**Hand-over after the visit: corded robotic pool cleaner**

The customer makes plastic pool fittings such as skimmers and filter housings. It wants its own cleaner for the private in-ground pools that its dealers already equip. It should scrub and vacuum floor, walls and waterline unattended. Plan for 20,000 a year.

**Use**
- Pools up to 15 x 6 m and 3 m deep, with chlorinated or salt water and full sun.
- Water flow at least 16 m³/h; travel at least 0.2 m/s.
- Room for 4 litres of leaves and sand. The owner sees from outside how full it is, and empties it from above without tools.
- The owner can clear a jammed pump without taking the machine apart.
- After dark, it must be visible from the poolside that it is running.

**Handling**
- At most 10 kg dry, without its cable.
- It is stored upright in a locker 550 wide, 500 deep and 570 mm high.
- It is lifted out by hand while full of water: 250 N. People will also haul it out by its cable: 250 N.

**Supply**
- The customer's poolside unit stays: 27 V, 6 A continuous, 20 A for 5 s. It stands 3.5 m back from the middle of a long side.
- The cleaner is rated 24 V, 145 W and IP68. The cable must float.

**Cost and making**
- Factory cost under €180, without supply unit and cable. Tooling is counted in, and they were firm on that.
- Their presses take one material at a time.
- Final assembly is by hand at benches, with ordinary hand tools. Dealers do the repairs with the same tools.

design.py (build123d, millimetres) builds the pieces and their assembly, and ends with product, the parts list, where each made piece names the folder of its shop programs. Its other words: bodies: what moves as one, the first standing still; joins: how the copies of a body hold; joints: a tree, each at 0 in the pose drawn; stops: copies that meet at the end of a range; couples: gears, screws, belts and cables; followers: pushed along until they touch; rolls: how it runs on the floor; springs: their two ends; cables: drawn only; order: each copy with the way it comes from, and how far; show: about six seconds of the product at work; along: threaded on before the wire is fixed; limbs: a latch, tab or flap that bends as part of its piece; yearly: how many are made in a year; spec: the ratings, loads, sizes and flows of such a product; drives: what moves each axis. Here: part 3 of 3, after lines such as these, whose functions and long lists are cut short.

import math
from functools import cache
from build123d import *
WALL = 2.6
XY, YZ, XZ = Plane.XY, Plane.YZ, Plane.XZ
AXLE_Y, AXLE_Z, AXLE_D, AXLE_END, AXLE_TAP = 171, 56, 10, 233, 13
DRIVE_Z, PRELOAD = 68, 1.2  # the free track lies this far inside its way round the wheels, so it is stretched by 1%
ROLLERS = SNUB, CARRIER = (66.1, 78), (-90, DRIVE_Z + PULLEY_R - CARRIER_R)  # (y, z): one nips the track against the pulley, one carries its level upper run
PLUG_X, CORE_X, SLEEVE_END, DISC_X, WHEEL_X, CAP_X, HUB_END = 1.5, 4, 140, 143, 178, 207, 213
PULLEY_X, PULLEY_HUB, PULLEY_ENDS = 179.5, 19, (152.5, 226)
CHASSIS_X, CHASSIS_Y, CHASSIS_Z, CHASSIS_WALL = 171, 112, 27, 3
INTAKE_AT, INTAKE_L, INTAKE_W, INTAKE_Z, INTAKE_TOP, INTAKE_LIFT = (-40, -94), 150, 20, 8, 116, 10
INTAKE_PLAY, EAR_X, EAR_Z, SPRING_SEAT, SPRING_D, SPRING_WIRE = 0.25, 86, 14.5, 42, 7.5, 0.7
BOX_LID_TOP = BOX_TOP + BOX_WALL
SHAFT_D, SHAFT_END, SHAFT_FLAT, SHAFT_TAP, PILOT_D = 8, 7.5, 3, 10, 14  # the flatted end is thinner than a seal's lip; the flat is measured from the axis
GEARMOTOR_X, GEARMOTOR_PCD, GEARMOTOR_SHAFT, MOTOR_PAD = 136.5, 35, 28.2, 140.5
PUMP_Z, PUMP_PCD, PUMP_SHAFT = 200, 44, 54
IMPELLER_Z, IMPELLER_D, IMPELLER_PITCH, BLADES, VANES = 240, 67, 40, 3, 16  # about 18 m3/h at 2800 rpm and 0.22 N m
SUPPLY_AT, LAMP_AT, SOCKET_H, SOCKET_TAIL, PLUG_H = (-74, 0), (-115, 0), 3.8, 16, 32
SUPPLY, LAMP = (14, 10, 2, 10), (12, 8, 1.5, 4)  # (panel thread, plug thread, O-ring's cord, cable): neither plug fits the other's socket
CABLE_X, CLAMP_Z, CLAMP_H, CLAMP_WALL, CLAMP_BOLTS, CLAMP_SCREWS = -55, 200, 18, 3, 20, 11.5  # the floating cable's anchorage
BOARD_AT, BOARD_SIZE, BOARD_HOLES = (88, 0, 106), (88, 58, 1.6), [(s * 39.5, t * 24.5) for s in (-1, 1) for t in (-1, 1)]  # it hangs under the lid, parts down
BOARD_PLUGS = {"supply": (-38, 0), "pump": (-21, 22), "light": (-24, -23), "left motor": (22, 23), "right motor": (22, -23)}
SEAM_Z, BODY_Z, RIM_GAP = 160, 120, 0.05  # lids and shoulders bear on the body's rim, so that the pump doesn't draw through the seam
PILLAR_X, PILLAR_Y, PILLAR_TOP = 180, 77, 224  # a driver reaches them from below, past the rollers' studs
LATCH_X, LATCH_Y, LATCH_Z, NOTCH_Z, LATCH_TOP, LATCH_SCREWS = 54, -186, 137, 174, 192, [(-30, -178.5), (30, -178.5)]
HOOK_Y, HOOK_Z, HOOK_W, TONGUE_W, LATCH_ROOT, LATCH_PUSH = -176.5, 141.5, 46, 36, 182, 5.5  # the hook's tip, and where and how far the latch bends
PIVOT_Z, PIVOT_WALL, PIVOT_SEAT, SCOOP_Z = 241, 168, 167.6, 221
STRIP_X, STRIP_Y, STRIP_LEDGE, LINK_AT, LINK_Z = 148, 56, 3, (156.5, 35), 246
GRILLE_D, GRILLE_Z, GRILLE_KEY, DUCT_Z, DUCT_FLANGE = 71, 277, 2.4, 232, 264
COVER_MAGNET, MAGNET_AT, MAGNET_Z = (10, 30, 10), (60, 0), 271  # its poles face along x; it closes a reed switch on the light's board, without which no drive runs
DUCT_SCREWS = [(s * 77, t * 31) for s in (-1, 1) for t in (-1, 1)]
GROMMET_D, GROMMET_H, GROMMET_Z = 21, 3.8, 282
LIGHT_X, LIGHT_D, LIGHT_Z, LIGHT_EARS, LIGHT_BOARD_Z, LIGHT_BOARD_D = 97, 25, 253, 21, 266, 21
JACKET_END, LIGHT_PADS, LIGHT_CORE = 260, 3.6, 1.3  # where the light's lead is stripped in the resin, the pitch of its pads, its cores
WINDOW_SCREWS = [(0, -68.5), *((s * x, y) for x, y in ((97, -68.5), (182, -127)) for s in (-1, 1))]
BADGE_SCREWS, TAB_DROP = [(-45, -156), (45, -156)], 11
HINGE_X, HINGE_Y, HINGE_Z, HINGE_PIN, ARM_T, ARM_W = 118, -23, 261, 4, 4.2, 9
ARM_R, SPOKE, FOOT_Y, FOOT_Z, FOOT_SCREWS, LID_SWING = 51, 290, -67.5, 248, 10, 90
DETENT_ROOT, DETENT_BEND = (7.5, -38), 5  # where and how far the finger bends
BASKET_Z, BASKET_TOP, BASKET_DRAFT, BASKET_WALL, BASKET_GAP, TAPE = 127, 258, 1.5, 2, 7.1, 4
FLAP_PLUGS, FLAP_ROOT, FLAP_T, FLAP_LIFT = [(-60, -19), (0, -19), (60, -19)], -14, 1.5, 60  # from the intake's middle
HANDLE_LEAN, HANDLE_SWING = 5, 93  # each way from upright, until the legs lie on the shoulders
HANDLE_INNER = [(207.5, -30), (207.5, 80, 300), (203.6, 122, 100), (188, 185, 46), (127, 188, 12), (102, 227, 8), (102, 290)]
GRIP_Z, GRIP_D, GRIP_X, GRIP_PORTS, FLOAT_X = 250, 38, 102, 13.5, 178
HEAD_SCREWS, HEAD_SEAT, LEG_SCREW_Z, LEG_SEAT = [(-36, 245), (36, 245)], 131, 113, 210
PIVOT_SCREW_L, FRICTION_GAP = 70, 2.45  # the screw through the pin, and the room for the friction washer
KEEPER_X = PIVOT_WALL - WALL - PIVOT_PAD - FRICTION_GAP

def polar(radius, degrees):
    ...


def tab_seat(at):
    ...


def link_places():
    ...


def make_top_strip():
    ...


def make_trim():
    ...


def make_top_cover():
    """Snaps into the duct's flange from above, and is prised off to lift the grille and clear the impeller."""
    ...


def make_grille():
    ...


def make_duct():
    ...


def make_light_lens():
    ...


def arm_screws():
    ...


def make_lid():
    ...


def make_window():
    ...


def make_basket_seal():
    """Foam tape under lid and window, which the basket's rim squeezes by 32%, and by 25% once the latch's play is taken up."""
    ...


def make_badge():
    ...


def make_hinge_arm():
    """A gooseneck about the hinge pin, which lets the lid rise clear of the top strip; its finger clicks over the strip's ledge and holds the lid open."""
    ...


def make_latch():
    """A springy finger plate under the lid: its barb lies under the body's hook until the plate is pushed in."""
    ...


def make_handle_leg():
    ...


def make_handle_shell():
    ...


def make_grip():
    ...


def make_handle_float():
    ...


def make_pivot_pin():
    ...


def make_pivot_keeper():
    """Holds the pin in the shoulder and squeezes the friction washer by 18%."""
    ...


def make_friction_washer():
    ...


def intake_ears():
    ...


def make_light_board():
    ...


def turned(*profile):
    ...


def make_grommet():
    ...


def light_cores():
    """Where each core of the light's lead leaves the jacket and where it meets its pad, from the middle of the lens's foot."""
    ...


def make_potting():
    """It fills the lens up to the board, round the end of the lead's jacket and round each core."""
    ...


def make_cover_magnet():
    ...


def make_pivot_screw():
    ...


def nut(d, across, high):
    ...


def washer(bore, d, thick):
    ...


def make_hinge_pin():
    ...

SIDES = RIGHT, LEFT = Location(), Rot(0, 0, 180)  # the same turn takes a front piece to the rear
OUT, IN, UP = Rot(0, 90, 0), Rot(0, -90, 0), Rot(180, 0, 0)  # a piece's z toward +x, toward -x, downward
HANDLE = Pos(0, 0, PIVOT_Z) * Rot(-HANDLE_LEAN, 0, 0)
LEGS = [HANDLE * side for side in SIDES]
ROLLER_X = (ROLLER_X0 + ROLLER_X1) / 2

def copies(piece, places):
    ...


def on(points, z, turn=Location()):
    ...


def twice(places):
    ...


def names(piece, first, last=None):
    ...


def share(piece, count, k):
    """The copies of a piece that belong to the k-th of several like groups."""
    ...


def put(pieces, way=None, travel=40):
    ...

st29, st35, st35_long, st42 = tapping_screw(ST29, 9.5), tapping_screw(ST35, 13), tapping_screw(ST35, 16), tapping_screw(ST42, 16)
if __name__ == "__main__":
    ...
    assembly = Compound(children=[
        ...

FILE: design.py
        *copies(st42, twice(on([(PILLAR_X, s * PILLAR_Y) for s in (-1, 1)], PILLAR_TOP - WALL, UP))),  # Pillar screw
        make_top_strip(),  # Top strip-1
        *copies(st35, on(link_places(), LINK_Z, UP)),  # Strip screw
        *copies(make_trim(), SIDES),  # Trim
        make_top_cover(),  # Top cover-1
        Pos(*MAGNET_AT, MAGNET_Z) * make_cover_magnet(),  # Cover magnet-1
        Pos(0, 0, GRILLE_Z) * make_grille(),  # Grille-1
        Pos(0, 0, DUCT_Z) * make_duct(),  # Duct-1
        Pos(CABLE_X, 0, GROMMET_Z) * make_grommet(),  # Grommet-1
        *copies(st35, on(DUCT_SCREWS, DUCT_FLANGE, UP)),  # Duct screw
        Pos(LIGHT_X, 0, LIGHT_Z) * make_light_lens(),  # Light lens-1
        Pos(LIGHT_X, 0, LIGHT_BOARD_Z) * make_light_board(),  # Light board-1
        Pos(LIGHT_X, 0, LIGHT_Z) * make_potting(),  # Potting-1
        *copies(st35, on([(LIGHT_X, s * LIGHT_EARS) for s in (-1, 1)], LIGHT_Z, UP)),  # Light screw
        *copies(make_lid(), SIDES),  # Lid
        *copies(make_window(), SIDES),  # Window
        *copies(make_badge(), SIDES),  # Badge
        *copies(make_basket_seal(), SIDES),  # Basket seal
        *copies(st29, twice([Pos(*at, tab_seat(at) - 2) * UP for at in WINDOW_SCREWS + BADGE_SCREWS])),  # Window screw
        *copies(make_hinge_arm(), twice(on([(s * HINGE_X, HINGE_Y) for s in (-1, 1)], HINGE_Z))),  # Hinge arm
        *copies(st35, twice(on(arm_screws(), FOOT_Z - WALL, UP))),  # Arm screw
        *copies(make_hinge_pin(), twice([Pos(s * (HINGE_X - 6), HINGE_Y, HINGE_Z) * turn for s, turn in ((-1, IN), (1, OUT))])),  # Hinge pin
        *copies(make_latch(), SIDES),  # Latch
        *copies(st35, twice(on(LATCH_SCREWS, LATCH_TOP - 1.8, UP))),  # Latch screw
        *copies(make_handle_leg(), LEGS),  # Handle leg
        *copies(make_handle_shell(), LEGS),  # Handle shell
        HANDLE * Pos(0, 0, GRIP_Z) * YZ.location * make_grip(),  # Grip-1
        *copies(make_handle_float(), LEGS),  # Handle float
        *copies(st35_long, [leg * Pos(GRIP_X + WALL, s * GRIP_PORTS, GRIP_Z) * OUT for leg in LEGS for s in (-1, 1)]),  # Grip screw
        *copies(st35_long, [leg * Pos(HEAD_SEAT + WALL, y, z) * OUT for leg in LEGS for y, z in HEAD_SCREWS]),  # Head screw
        *copies(st35, [leg * Pos(LEG_SEAT - 2.2, 0, LEG_SCREW_Z) * IN for leg in LEGS]),  # Leg screw
        *copies(make_pivot_pin(), [leg * YZ.offset(PIVOT_SEAT + 0.05).location for leg in LEGS]),  # Pivot pin
        *copies(make_pivot_keeper(), [leg * YZ.offset(KEEPER_X).location for leg in LEGS]),  # Pivot keeper
        *copies(make_friction_washer(), [leg * YZ.offset(KEEPER_X).location for leg in LEGS]),  # Friction washer
        *copies(washer(5.3, 20, 1.5), [leg * Pos(HANDLE_INNER[0][0] + WALL, 0, 0) * OUT for leg in LEGS]),  # Pivot washer
        *copies(make_pivot_screw(), [leg * Pos(HANDLE_INNER[0][0] + WALL + 1.5, 0, 0) * OUT for leg in LEGS]),  # Pivot screw
        *copies(nut(5, 8, 4.7) + turned((2.5, 4.7), (3.75, 4.7), (3.2, 6.2), (2.5, 6.2)), [leg * Pos(KEEPER_X - 8.2, 0, 0) * IN for leg in LEGS]),  # Pivot nut
    ])

WHITE, BLUE, GREY, DARK = "#ecedee plastic", "#1c4ea6 plastic", "#9a9c9f plastic", "#2c2c30 plastic"
MID_GREY, IVORY = "#85878a plastic", "#e6e3d6 plastic"
POM = "acetal (POM)"
MADE = {
    "Chassis": ("ABS", "#55575b plastic"), "Body": ("ASA", WHITE), "Intake": ("ABS", IVORY), "Intake spring": ("stainless steel 304", "stainless steel"),
    "Drain flap": ("rubber EPDM", "black rubber"), "Body float": ("foam", "white foam"), "Motor box": ("PP-GF30", DARK), "Box lid": ("PP-GF30", DARK),
    "Cable clamp": ("PP-GF30", DARK), "Box gasket": ("rubber EPDM", "black rubber"), "Impeller": ("PP-GF30", IVORY), "Control board": ("FR4", "green"), "Drive pulley": (POM, MID_GREY),
    "Drive hub": ("sintered stainless steel", "stainless steel"), "Guide roller": (POM, MID_GREY), "Track": ("TPU", MID_GREY), "Axle": ("stainless steel 316", "stainless steel"), "Brush core": ("PVC", GREY),
    "Brush sleeve": ("TPE", MID_GREY),
    "Brush plug": ("PP", GREY), "Brush disc": ("PP", MID_GREY), "Wheel": (POM, GREY), "Wheel cap": (POM, MID_GREY), "Axle bush": (POM, IVORY),
    "Side cover": ("ASA", WHITE), "Corner cap": ("PP", GREY), "Mirrored cap": ("PP", GREY), "Basket": ("PP", GREY), "Back filter": ("fabric", "#4a4a4c fabric"),
    "End filter": ("fabric", "#4a4a4c fabric"), "Intake flap": ("silicone", "white rubber"), "Right shoulder": ("ASA", BLUE), "Left shoulder": ("ASA", BLUE),
    "Top strip": ("ASA", WHITE), "Trim": ("ASA", GREY), "Top cover": ("ASA", WHITE), "Grille": ("ASA", GREY), "Duct": ("ABS", GREY),
    "Light lens": ("PC", "clear"), "Light board": ("FR4", "green"), "Lid": ("ASA", BLUE), "Window": ("PC", "#66707f clear plastic"), "Badge": ("ASA", BLUE),
    "Hinge arm": ("PBT-GF30", GREY), "Latch": (POM, "#dcdcdc plastic"), "Handle leg": ("ASA", BLUE), "Handle shell": ("ASA", WHITE), "Grip": ("ASA", BLUE),
    "Handle float": ("foam", "white foam"), "Pivot pin": (POM, "#3a3846 plastic"), "Pivot keeper": (POM, DARK), "Friction washer": ("rubber EPDM", "black rubber"),
}
STANDARD = {
    "TAPPING 4.2x16": ("Body screw", "Seat screw", "Cover screw", "Pillar screw"), "TAPPING 4.2x32": ("Anchor screw",), "TAPPING 4.2x45": ("Intake screw",),
    "TAPPING 3.5x13": ("Arm screw", "Box screw", "Strip screw", "Duct screw", "Light screw", "Latch screw", "Leg screw", "Clamp screw"),
    "TAPPING 3.5x16": ("Wheel screw", "Grip screw", "Head screw"), "TAPPING 2.9x9.5": ("Board screw", "Window screw"),
    "ISO7045 M4x10": ("Motor screw", "Impeller screw", "Pulley screw"), "ISO7045 M5x12": ("Axle screw",), f"ISO4762 M5x{PIVOT_SCREW_L}": ("Pivot screw",), "ISO7040 M5": ("Pivot nut",),
    "ISO4035 M14x1": ("Socket nut",), "ISO4035 M12x1": ("Light socket nut",),  # the plastic nuts that come with the sockets
    "ORING 15x2": ("Socket seal",), "ORING 13x1.5": ("Light socket seal",), "ORING 4x1": ("Screw seal",),
    "large washer 5.3 x 20 x 1.5, DIN 522": ("Pivot washer",), "pin 4 x 12, one end knurled to 4.25": ("Hinge pin",),
}  # the ISO 7045 screws carry a locking patch
GEARMOTOR = "geared DC motor 42 mm, 24 V 24 W, 62:1, 48 rpm, 3 N m, with Hall sensors"
PUMP_MOTOR = "brushless motor 63 mm with a commutator board that limits its draw to 4.5 A, 24 V 90 W, 2800 rpm, 0.25 N m"


def tapped(at, z, depth, d=4, pitch=0.7):
    return {"male": False, "d": d, "pitch": pitch, "from": [*at, z], "to": [*at, z - depth]}


def connector(name, sizes, grams, plug=False):
    thread, spigot = sizes[:2]
    male = {"male": True, "d": spigot if plug else thread, "pitch": 1, "from": [0, 0, 0], "to": [0, 0, -8 if plug else -12]}
    return {"bought": name, "material": "PA6", "finish": DARK, "grams": grams, "threads": [male] if plug else [male, tapped((0, 0), SOCKET_H, SOCKET_H + 6, spigot, 1)]}


pieces = {name: {"folder": name.lower().replace(" ", "_"), "material": material, "finish": finish} for name, (material, finish) in MADE.items()}
pieces |= {name: {"bought": size} for size, group in STANDARD.items() for name in group}
for name in pieces:
    if name.endswith(("screw", "Pivot nut", "Pivot washer", "Hinge pin")):
        pieces[name] |= {"material": "stainless steel 316", "finish": "stainless steel"}
for name in ("Socket nut", "Light socket nut"):
    pieces[name] |= {"material": "PA6", "finish": DARK}
for name in ("Socket seal", "Light socket seal", "Screw seal"):
    pieces[name] |= {"material": "rubber EPDM", "finish": "black rubber"}
pieces["Latch"]["flexible"] = True
pieces["Axle"]["threads"] = [tapped((0, 0), s * AXLE_END, s * AXLE_TAP, 5, 0.8) for s in (-1, 1)]

pieces |= {
    "Gearmotor": {"bought": GEARMOTOR, "material": "steel", "finish": "zinc steel", "grams": 580, "threads": [tapped(polar(GEARMOTOR_PCD / 2, 45 + 90 * k), 0, 9) for k in range(4)]},
    "Gearmotor shaft": {"bought": GEARMOTOR, "material": "stainless steel 316", "finish": "stainless steel", "grams": 17, "threads": [tapped((0, 0), GEARMOTOR_SHAFT, SHAFT_TAP)]},
    "Pump motor": {"bought": PUMP_MOTOR, "material": "steel", "finish": "blackened steel", "grams": 980, "threads": [tapped(polar(PUMP_PCD / 2, 45 + 90 * k), 0, 9) for k in range(4)]},
    "Pump shaft": {"bought": PUMP_MOTOR, "material": "stainless steel 316", "finish": "stainless steel", "grams": 27, "threads": [tapped((0, 0), PUMP_SHAFT, SHAFT_TAP)]},
    "Lip seal": {"bought": "shaft seal 8 x 18 x 5 DIN 3760, stainless spring", "material": "rubber NBR", "finish": "black rubber", "grams": 2},
    "Socket": connector("panel socket M14 x 1, 3 poles, 30 V 13 A, IP68", SUPPLY, 9),
    "Plug": connector("plug M10 x 1, 3 poles, 30 V 13 A, IP68, moulded on the 10 mm floating cable", SUPPLY, 12, plug=True),
    "Light socket": connector("panel socket M12 x 1, 2 poles, 30 V 3 A, IP68", LAMP, 6),
    "Light plug": connector("plug M8 x 1, 2 poles, 30 V 3 A, IP68, moulded on a 4 mm PUR lead", LAMP, 7, plug=True),
    "Grommet": {"bought": "slit cable grommet for a 19.5 hole and a 10 mm cable", "material": "rubber EPDM", "finish": "#7d859b rubber", "grams": 3},
    "Basket seal": {"bought": "self-adhesive filter foam tape 4 x 4", "material": "foam", "finish": "#55575b foam", "grams": 1},
    "Potting": {"bought": "polyurethane potting resin", "material": "resin", "finish": DARK, "grams": 5},
    "Desiccant": {"bought": "silica gel bag 20 g", "material": "felt", "finish": "#c9a56a felt", "grams": 20},
    "Cover magnet": {"bought": "ferrite block magnet 30 x 10 x 10, magnetised through 10", "material": "ferrite ceramic", "finish": DARK, "grams": 15},
}

X, Y, Z = [1, 0, 0], [0, 1, 0], [0, 0, 1]
BELOW, OUTWARD, INWARD = [0, 0, -1], [X, [-1, 0, 0]], [[-1, 0, 0], X]
HANDS, ENDS = ("right", "left"), ("front", "rear")
BRUSHES = [("right front", 1, -1), ("right rear", 1, 1), ("left rear", -1, 1), ("left front", -1, -1)]
LID_TABS = len(WINDOW_SCREWS + BADGE_SCREWS)
BRUSH = ("Brush core", "Brush sleeve", "Brush plug", "Brush disc", "Wheel", "Wheel cap")

bodies, joints, couples, joins, stops, springs, limbs, followers, groups = {"frame": ["Chassis-1"]}, [], [], [], [], [], [], [], []
for k, (hand, s) in enumerate(zip(HANDS, (1, -1))):
    bodies[f"{hand} pulley"] = [f"{piece}-{k + 1}" for piece in ("Drive pulley", "Drive hub", "Pulley screw", "Gearmotor shaft")]
    joints.append({"name": f"{hand} drive", "type": "hinge", "on": "frame", "moves": f"{hand} pulley", "at": [s * PULLEY_X, 0, DRIVE_Z], "axis": X})
    for roller, role, (y, z) in zip(share("Guide roller", 2, k), ("snub", "carrier"), ROLLERS):
        bodies[f"{hand} {role}"] = [roller]
        joints.append({"name": f"{hand} {role} roller", "type": "hinge", "on": "frame", "moves": f"{hand} {role}", "at": [s * ROLLER_X, s * y, z], "axis": X})
        couples.append({"follows": f"{hand} {role} roller", "drive": f"{hand} drive", "between": [roller, f"Drive pulley-{k + 1}"], "belt": f"Track-{k + 1}", "crossed": role == "snub"})
    joins += [[f"Lip seal-{2 * k + j}", "Motor box-1", "press"] for j in (1, 2)]
    joins += [[f"{cap}-{k + 1}", f"Side cover-{k + 1}", "snap"] for cap in ("Corner cap", "Mirrored cap")]
for k, (name, s, t) in enumerate(BRUSHES):
    core, sleeve, plug, disc, wheel, cap = (f"{piece}-{k + 1}" for piece in BRUSH)
    inner, outer = share("Axle bush", 2, k)
    drive, pulley, track = f"{HANDS[k // 2]} drive", f"Drive pulley-{k // 2 + 1}", f"Track-{k // 2 + 1}"
    bodies[f"{name} brush"] = [core, sleeve, plug, disc, wheel, cap, inner, outer, *share("Wheel screw", 3, k)]
    joints.append({"name": f"{name} wheel", "type": "hinge", "on": "frame", "moves": f"{name} brush", "at": [s * WHEEL_X, t * AXLE_Y, AXLE_Z], "axis": X})
    couples.append({"follows": f"{name} wheel", "drive": drive, "between": [wheel, pulley], "belt": track})
    joins += [[sleeve, core, "press"], [plug, core, "press"], [disc, core, "press"], [inner, plug, "press"], [outer, wheel, "press"]]  # plugs and bushes are push fits that the side covers keep home, and keys carry the torque
    out, back = OUTWARD[k // 2], INWARD[k // 2]
    groups.append({"group": f"{name} brush", "steps": [
        put([core]), put([sleeve], out, 145), put([plug], back, 20), put([inner], back, 15), put([disc], out, 20), put([wheel], out, 10), put([cap], out, 35),
        put(share("Wheel screw", 3, k), out, 50), put([outer], out, 15)]})
for k, (end, t) in enumerate(zip(ENDS, (1, -1))):
    n = k + 1
    bodies[f"{end} lid"] = [f"Lid-{n}", f"Window-{n}", f"Badge-{n}", f"Latch-{n}", f"Basket seal-{n}", *share("Window screw", LID_TABS, k), *share("Hinge arm", 2, k), *share("Arm screw", 4, k), *share("Latch screw", 2, k)]
    bodies[f"{end} intake"] = [f"Intake-{n}"]
    joints += [{"name": f"{end} lid", "type": "hinge", "on": "frame", "moves": f"{end} lid", "at": [0, t * HINGE_Y, HINGE_Z], "axis": [-t, 0, 0], "range": [0, LID_SWING],
                "after": {f"{end} latch": LATCH_PUSH, f"{end} detent 1": DETENT_BEND, f"{end} detent 2": DETENT_BEND},  # the ledge itself presses the detents aside
                "holds_by": [f"Hinge arm-{2 * n}", "Top strip-1"]},  # the detents hold it open, the latch shut
               {"name": f"{end} intake", "type": "slide", "on": "frame", "moves": f"{end} intake", "at": [t * INTAKE_AT[0], t * INTAKE_AT[1], CHASSIS_Z], "axis": Z, "range": [0, INTAKE_LIFT]}]
    stops += [{"joint": f"{end} lid", "at": 0, "between": [f"Lid-{n}", "Body-1"]}, {"joint": f"{end} lid", "at": LID_SWING, "between": [f"Hinge arm-{2 * n}", "Top strip-1"]},
              {"joint": f"{end} intake", "at": 0, "between": [f"Intake-{n}", f"Intake screw-{2 * n}"]}, {"joint": f"{end} intake", "at": INTAKE_LIFT, "between": [f"Intake-{n}", "Chassis-1"]}]
    limbs += [{"name": f"{end} flap", "of": f"Intake flap-{n}", "box": [[-INTAKE_L, FLAP_ROOT, -1], [INTAKE_L, INTAKE_W, 2 * FLAP_T]],
               "at": [t * INTAKE_AT[0], t * (INTAKE_AT[1] + FLAP_ROOT), BASKET_Z + BASKET_WALL + FLAP_T / 2], "axis": [t, 0, 0], "range": [0, FLAP_LIFT]},
              {"name": f"{end} latch", "of": f"Latch-{n}", "box": [[-LATCH_X, -200, BODY_Z], [LATCH_X, -165, LATCH_ROOT]],
               "at": [0, t * (LATCH_Y + 0.8), LATCH_ROOT], "axis": [t, 0, 0], "range": [0, LATCH_PUSH]}]
    for j, (arm, s) in enumerate(zip(share("Hinge arm", 2, k), (-1, 1)), 1):
        limbs.append({"name": f"{end} detent {j}", "of": arm, "box": [[-ARM_T, -11, -39.5], [ARM_T, DETENT_ROOT[0], -34]],
                      "at": [s * t * HINGE_X, t * (HINGE_Y + DETENT_ROOT[0]), HINGE_Z + DETENT_ROOT[1]], "axis": [t, 0, 0], "range": [0, DETENT_BEND]})
        followers.append({"joint": f"{end} detent {j}", "between": [arm, "Top strip-1"], "toward": -1})
    springs += [{"copy": copy, "from": ["frame", [t * x, t * y, SPRING_SEAT]], "to": [f"{end} intake", [t * x, t * y, CHASSIS_Z - INTAKE_LIFT]]} for copy, (x, y) in zip(share("Intake spring", 2, k), intake_ears())]
    joins += [[f"Drain flap-{n}", "Chassis-1", "snap"], [f"Body float-{n}", "Chassis-1", "press"], [f"Intake flap-{n}", f"Basket-{n}", "snap"], [f"Basket-{n}", "Body-1", "rests"],
              [f"Trim-{n}", "Top strip-1", "glue"], [f"Basket seal-{n}", f"Lid-{n}", "glue"], *([pin, "Top strip-1", "press"] for pin in share("Hinge pin", 2, k))]
    joins += [[cloth, f"Basket-{n}", "sew"] for cloth in (f"Back filter-{n}", *share("End filter", 2, k))]
    groups += [
        {"group": f"{end} basket", "steps": [put([f"Basket-{n}"]), put([f"Intake flap-{n}"], Z, 150), put([f"Back filter-{n}"], [0, t, 0], 10),
                                             put([f"End filter-{2 * n - 1}"], [-t, 0, 0], 10), put([f"End filter-{2 * n}"], [t, 0, 0], 10)]},
        {"group": f"{end} lid", "steps": [put([f"Lid-{n}"]), put([f"Window-{n}", f"Badge-{n}"], Z), put(share("Window screw", LID_TABS, k), BELOW, 15), put([f"Basket seal-{n}"], BELOW),
                                          put([*share("Hinge arm", 2, k), f"Latch-{n}"], BELOW), put(share("Arm screw", 4, k) + share("Latch screw", 2, k), BELOW, 15)]},
        {"group": f"{end} roller", "steps": [put([f"Axle-{n}"]), put([f"@right {end} brush"], X, 240), put([f"@left {end} brush"], [-1, 0, 0], 240)]}]
bodies["impeller"] = ["Impeller-1", "Pump shaft-1", "Impeller screw-1"]
bodies["handle"] = ["Grip-1", *names("Grip screw", 1, 4), *names("Head screw", 1, 4), *(copy for piece in (
    "Handle leg", "Handle shell", "Handle float", "Leg screw", "Pivot pin", "Pivot keeper", "Friction washer", "Pivot washer", "Pivot screw", "Pivot nut") for copy in names(piece, 1, 2))]
SWING = [HANDLE_LEAN - HANDLE_SWING, HANDLE_LEAN + HANDLE_SWING]
joints += [{"name": "pump", "type": "hinge", "on": "frame", "moves": "impeller", "at": [0, 0, IMPELLER_Z], "axis": Z},
           {"name": "handle", "type": "hinge", "on": "frame", "moves": "handle", "at": [0, 0, PIVOT_Z], "axis": X, "range": SWING, "holds_by": ["Friction washer-1", "Right shoulder-1"]}]
stops += [{"joint": "handle", "at": at, "between": ["Handle leg-1", "Right shoulder-1"]} for at in SWING]
joins += [["Lip seal-5", "Box lid-1", "press"], ["Lip seal-6", "Box lid-1", "press"], ["Desiccant-1", "Motor box-1", "press"], ["Potting-1", "Light lens-1", "glue"], ["Potting-1", "Light board-1", "glue"],
          ["Top cover-1", "Duct-1", "snap"], ["Grommet-1", "Top cover-1", "snap"], ["Cover magnet-1", "Top cover-1", "glue"]]


def each_side(*steps):
    """Steps that are done from the right and again from the left: (piece, copies a side, travel)."""
    return [put(share(piece, count, k), OUTWARD[k], travel) for piece, count, travel in steps for k in (0, 1)]


order = [
    *groups,
    {"group": "box lid", "steps": [
        put(["Box lid-1"]), put(["Lip seal-5"], Z, 15), put(["Lip seal-6"], Z, 15), put(["Pump motor-1", "Pump shaft-1"], BELOW, 150), put(names("Screw seal", 9, 12), Z), put(names("Motor screw", 9, 12), Z),
        put(["Socket seal-1", "Light socket seal-1"], Z, 10), put(["Socket-1", "Light socket-1"], Z), put(["Socket nut-1", "Light socket nut-1"], BELOW),
        put(["Control board-1"], BELOW), put(names("Board screw", 1, 4), BELOW, 15)]},
    {"group": "motor unit", "steps": [  # the gearmotors' leads are plugged in while the lid lies on its back beside the box
        put(["Motor box-1"]), *(put([f"Lip seal-{k + 1}"], OUTWARD[k // 2], 15) for k in range(4)),
        *({"put": [f"Gearmotor-{k + 1}", f"Gearmotor shaft-{k + 1}"], "path": [[-s * 31, 0, 0], [0, 0, 80]]} for k, s in enumerate((1, -1))),
        *each_side(("Screw seal", 4, 15), ("Motor screw", 4, 20)), put(["Desiccant-1"], Z, 90), put(["Box gasket-1"], Z, 10), put(["@box lid"], Z), put(names("Box screw", 1, 16), Z, 15),
        put(["Impeller-1"], Z, 20), put(["Impeller screw-1"], Z, 15), *each_side(("Drive hub", 1, 16))]},
    {"group": "cable clamp", "steps": [put(["Cable clamp-1"]), put(["Cable clamp-2"], OUTWARD[1], 15), *each_side(("Clamp screw", 1, 15))]},  # closed round the floating cable
    {"group": "light", "steps": [put(["Light lens-1"]), put(["Light board-1"], BELOW, 15), {"put": ["Potting-1"], "in_place": "poured"}]},
    {"group": "top cover", "steps": [put(["Top cover-1"]), put(["Cover magnet-1"], BELOW, 15)]},
    *({"group": f"{hand} shoulder", "steps": [
        put([f"{hand.capitalize()} shoulder-1"]), put([f"Pivot pin-{k + 1}"], OUTWARD[k], 60), put([f"Friction washer-{k + 1}"], INWARD[k], 25), put([f"Pivot keeper-{k + 1}"], INWARD[k], 25)]} for k, hand in enumerate(HANDS)),
    {"group": "top", "steps": [
        put(["Top strip-1"]), put(names("Trim", 1, 2), Z, 10), put(["Duct-1"], BELOW, 60), put(names("Duct screw", 1, 4), BELOW, 15), put(["@light"], BELOW), put(names("Light screw", 1, 2), BELOW, 15),
        *({"put": [f"@{end} lid"], "path": [[0, -t * 4, 0], [0, 0, -100]]} for end, t in zip(ENDS, (1, -1))),
        put(["Hinge pin-2", "Hinge pin-3"], X, 50), put(["Hinge pin-1", "Hinge pin-4"], [-1, 0, 0], 50),
        *(put([f"@{hand} shoulder"], OUTWARD[k], 70) for k, hand in enumerate(HANDS)), put(names("Strip screw", 1, 4), BELOW, 15),
        put(["Handle leg-1"], X, 20), put(["Grip-1"], [-1, 0, 0], 20), put(["Handle leg-2"], [-1, 0, 0], 20), *each_side(("Grip screw", 2, 90), ("Pivot washer", 1, 20), ("Pivot screw", 1, 85)),
        *({"put": [f"Pivot nut-{k + 1}"], "path": [[-s * 12, 0, 0], [0, 0, -80]]} for k, s in enumerate((1, -1))),
        *each_side(("Handle float", 1, 90), ("Handle shell", 1, 60), ("Head screw", 2, 80)), *(put([f"Leg screw-{k + 1}"], INWARD[k], 25) for k in (0, 1))]},
    put(["Chassis-1"]), put(names("Drain flap", 1, 2), BELOW, 10), put(names("Intake spring", 1, 4), BELOW, 30), put(names("Intake", 1, 2), BELOW, 100), put(names("Intake screw", 1, 4), BELOW, 50),
    put(names("Body float", 1, 2), Z, 100), put(["Body-1"], Z, 110), put(names("Body screw", 1, 6), Z, 20),
    put(["@motor unit"], Z, 200), put(names("Seat screw", 1, 4), Z, 20), put(["@front basket"], Z, 110), put(["@rear basket"], Z, 110),
    put(["Plug-1"], Z, 15), put(["@cable clamp"], Z, 20), put(names("Anchor screw", 1, 2), Z, 35),
    put(["Light plug-1"], Z, 15),  # the light's lead is long enough for the top to hang over the open body
    put(["@top"], Z, 130), put(names("Pillar screw", 1, 4), BELOW, 125),  # the floating cable's free end goes up through the duct's flange, and then through the top cover
    put(["Grille-1"], Z, 20), put(["@top cover"], Z, 35), put(["Grommet-1"], Z, 15),
    *each_side(("Drive pulley", 1, 60), ("Pulley screw", 1, 75)), put(["@front roller"], [0, -1, 0], 90), put(["@rear roller"], Y, 90),
    *({"put": [track], "in_place": "wound"} for track in names("Track", 1, 2)),  # an endless loop that is stretched over the wheel caps
    *each_side(("Guide roller", 2, 40)),  # the snub roller takes up the track's slack and stretches it
    *each_side(("Side cover", 1, 70), ("Cover screw", 2, 55), ("Axle screw", 2, 20), ("Corner cap", 1, 20), ("Mirrored cap", 1, 20)),
]


def lead(d, colour, *points):
    return {"d": d, "finish": f"{colour} rubber", "through": [["frame", list(at), list(way)] for at, way in points]}


def harness(d, colours, pitch, plug, *points):
    """Cores side by side along points; each ends on its own pin, and the pins stand in a row across the plug's (place, way in)."""
    cores, (end, way_in) = [], plug
    for k, colour in enumerate(colours):
        shift = k - (len(colours) - 1) / 2
        way = [((x, y + shift * (d + 0.1), z), heading) for (x, y, z), heading in points]
        cores.append(lead(d, colour, *way, ((end[0] + shift * pitch[0], end[1] + shift * pitch[1], end[2]), way_in)))
    return cores


def board_plug(name):
    """The supply's plug goes in from the board's edge, the others from below, beside the gearmotor."""
    (u, v), face = BOARD_PLUGS[name], BOARD_AT[2] - BOARD_SIZE[2]
    return ((BOARD_AT[0] + u - 7, -v, face - 4), X) if name == "supply" else ((BOARD_AT[0] + u, -v, face - 7), Z)


# Supply: the poolside unit gives 27 V, 6 A (20 A for 5 s) and the commands through the 18 m floating cable; its button cuts all drives.
# The cable has 2 x 1.5 mm2 for the power, 0.25 mm2 for the commands and an aramid cord, in a jacket of TPE foamed to 0.55 g/cm3, which floats it.
# The cable (0.42 ohm) runs unbroken through grommet and clamp to Plug-1: 25 V arrive while the robot runs (5.2 A), 23 V with every drive at its limit (8.9 A).
# 24 V rail, J1, fuse 10 A: pump motor 3.4 A, and 4.5 A at the limit of its own board (J2: shunt with a sense amplifier in its return, speed input, tacho);
#   gearmotors 0.85 A each, and 2.1 A at the limit of their DRV8871 (J3, J4), which the controller allows for 1 s before it reverses.
# 5 V from the 24 V, 80 mA: the gearmotors' Hall encoders (J3, J4) and the blue light (J5, switched, with a resettable fuse). 3.3 V from the 5 V, 20 mA: controller, gyroscope and sense amplifier.
# The light is on while the robot runs. Its current passes the reed switch on its board and a shunt at J5; without it the controller stops all drives until the supply is switched off and on.
PLUG_TOP, SOCKET_END, MOTOR_END, BACK = BOX_LID_TOP + SOCKET_H + PLUG_H, BOX_LID_TOP - SOCKET_TAIL, GEARMOTOR_X - 102, [-1, 0, 0]
VH, XH, MOTOR_CORES = 3.96, 2.5, ("black", "red", "orange", "grey", "green", "white")  # pitches of JST VH and XH plugs
LENS_FOOT = Vector(LIGHT_X, 0, LIGHT_Z)
cables = [
    lead(SUPPLY[3], "blue", ((CABLE_X, 0, GROMMET_Z + GROMMET_H), BELOW), ((CABLE_X, 0, CLAMP_Z), BELOW),
         (((CABLE_X + SUPPLY_AT[0]) / 2, 0, (CLAMP_Z + PLUG_TOP) / 2), (-1, 0, -1)), ((*SUPPLY_AT, PLUG_TOP), BELOW)),
    lead(LAMP[3], "black", ((*LAMP_AT, PLUG_TOP), Z), ((-95, 30, 185), (1, 0.9, 0.3)), ((-40, 50, 180), (1, 0, -0.3)), ((60, 48, 140), (1, -0.1, -0.2)), ((135, 10, 140), (0, -1, 0.1)),
         ((115, -22, 160), (-1, -0.2, 1)), ((LIGHT_X, 0, 230), Z), ((LIGHT_X, 0, JACKET_END), Z)),
    *(lead(LIGHT_CORE, colour, (LENS_FOOT + start, pad - start), (LENS_FOOT + pad, pad - start)) for colour, (start, pad) in zip(("red", "black"), light_cores())),
    *harness(2.2, ("red", "black", "yellow"), (0, VH), board_plug("supply"), ((*SUPPLY_AT, SOCKET_END), BELOW), ((SUPPLY_AT[0] + 10, 0, 91.5), X), ((10, 0, 100), X)),
    *harness(1.3, ("red", "black"), (XH, 0), board_plug("light"), ((*LAMP_AT, SOCKET_END), BELOW), ((-106, 5, 93), (1, 0.8, 0)), ((-60, 24, 90), X), ((52, 23, 82), X)),
    *harness(2.2, ("black", "red", "blue", "yellow"), (-VH, 0), board_plug("pump"), ((0, -14, PUMP_Z - 88), BELOW), ((16, -21, 86), (1, -0.3, -0.8)), ((48, -26, 76), X)),
    *harness(1.4, MOTOR_CORES, (XH, 0), board_plug("left motor"), ((-MOTOR_END, -8, DRIVE_Z), X), ((-27, -8, 78), Z), ((-18, -9, 92), X), ((-9, -12, 78), BELOW),
             ((8, -22, 53), (1, -0.3, 0)), ((40, -27, 55), X), ((92, -27, 58), X), ((108, -27, 78), Z)),
    *harness(1.4, MOTOR_CORES, (XH, 0), board_plug("right motor"), ((MOTOR_END, 8, DRIVE_Z), BACK), ((-16, 14, 72), BACK), ((-25, 18, 62), BELOW), ((-16, 22, 53), X),
             ((40, 27, 55), X), ((92, 27, 58), X), ((108, 27, 78), Z)),
]

product = {
    "name": "Robotic pool cleaner",
    "yearly": 20000,
    "pieces": pieces,
    "bodies": bodies,
    "joins": joins,
    "joints": joints,
    "stops": stops,
    "couples": couples,
    "springs": springs,
    "limbs": limbs,
    "followers": followers,
    "drives": [*({"joint": f"{hand} drive", "by": [f"Gearmotor-{k + 1}", f"Gearmotor shaft-{k + 1}"], "rated": 3, "peak": 5, "speed": 288} for k, hand in enumerate(HANDS)),
               {"joint": "pump", "by": ["Pump motor-1", "Pump shaft-1"], "rated": 0.25, "peak": 0.3, "speed": 16800}],  # its peak is what the 4.5 A of its board give
    "rolls": {"along": [0, -1, 0], "wheels": [[f"{name} wheel", f"Brush sleeve-{k + 1}"] for k, (name, _, _) in enumerate(BRUSHES)], "driven_by": "left front wheel"},  # each side drives its own two
    "cables": cables,
    "order": order,
    "show": [{"light": True, "seconds": 0.2},
             {"move": {"right drive": 240, "left drive": 240, "pump": 1440, "front flap": FLAP_LIFT, "rear flap": FLAP_LIFT, "handle": -45}, "seconds": 1.8},
             {"move": {"right drive": 0, "left drive": 0, "pump": 2880, "handle": 50}, "seconds": 1.8},
             {"move": {"handle": 0, "front flap": 0, "rear flap": 0, "front intake": INTAKE_LIFT, "rear intake": INTAKE_LIFT}, "seconds": 0.7},
             {"move": {"front latch": LATCH_PUSH}, "seconds": 0.2}, {"move": {"front lid": LID_SWING}, "seconds": 0.9},
             {"move": {"front lid": 0, "front intake": 0, "rear intake": 0}, "seconds": 0.9}, {"move": {"front latch": 0}, "seconds": 0.2}],
    "spec": {"size": [None, None, 513], "grams": 9000, "volts": 24, "watts": 145, "ip": 68,
             "flows": [{"of": "water", "bar": 0.05, "in": [*INTAKE_AT, INTAKE_Z + 3], "out": [20, 0, GRILLE_Z], "open": {"front flap": FLAP_LIFT}, "bore": 5}],
             "loads": [{"on": "Grip-1", "newtons": 250, "way": Z, "at": list((HANDLE * Pos(0, 0, GRIP_Z)).position)},  # lifted out full of water
                       {"on": "Cable clamp-1", "newtons": 250, "way": Z, "at": [CABLE_X, 0, CLAMP_Z + CLAMP_H / 2]},  # hauled out by its cable
                       {"joint": "right drive", "newton_metres": 5}]},  # stalled at the current limit
}
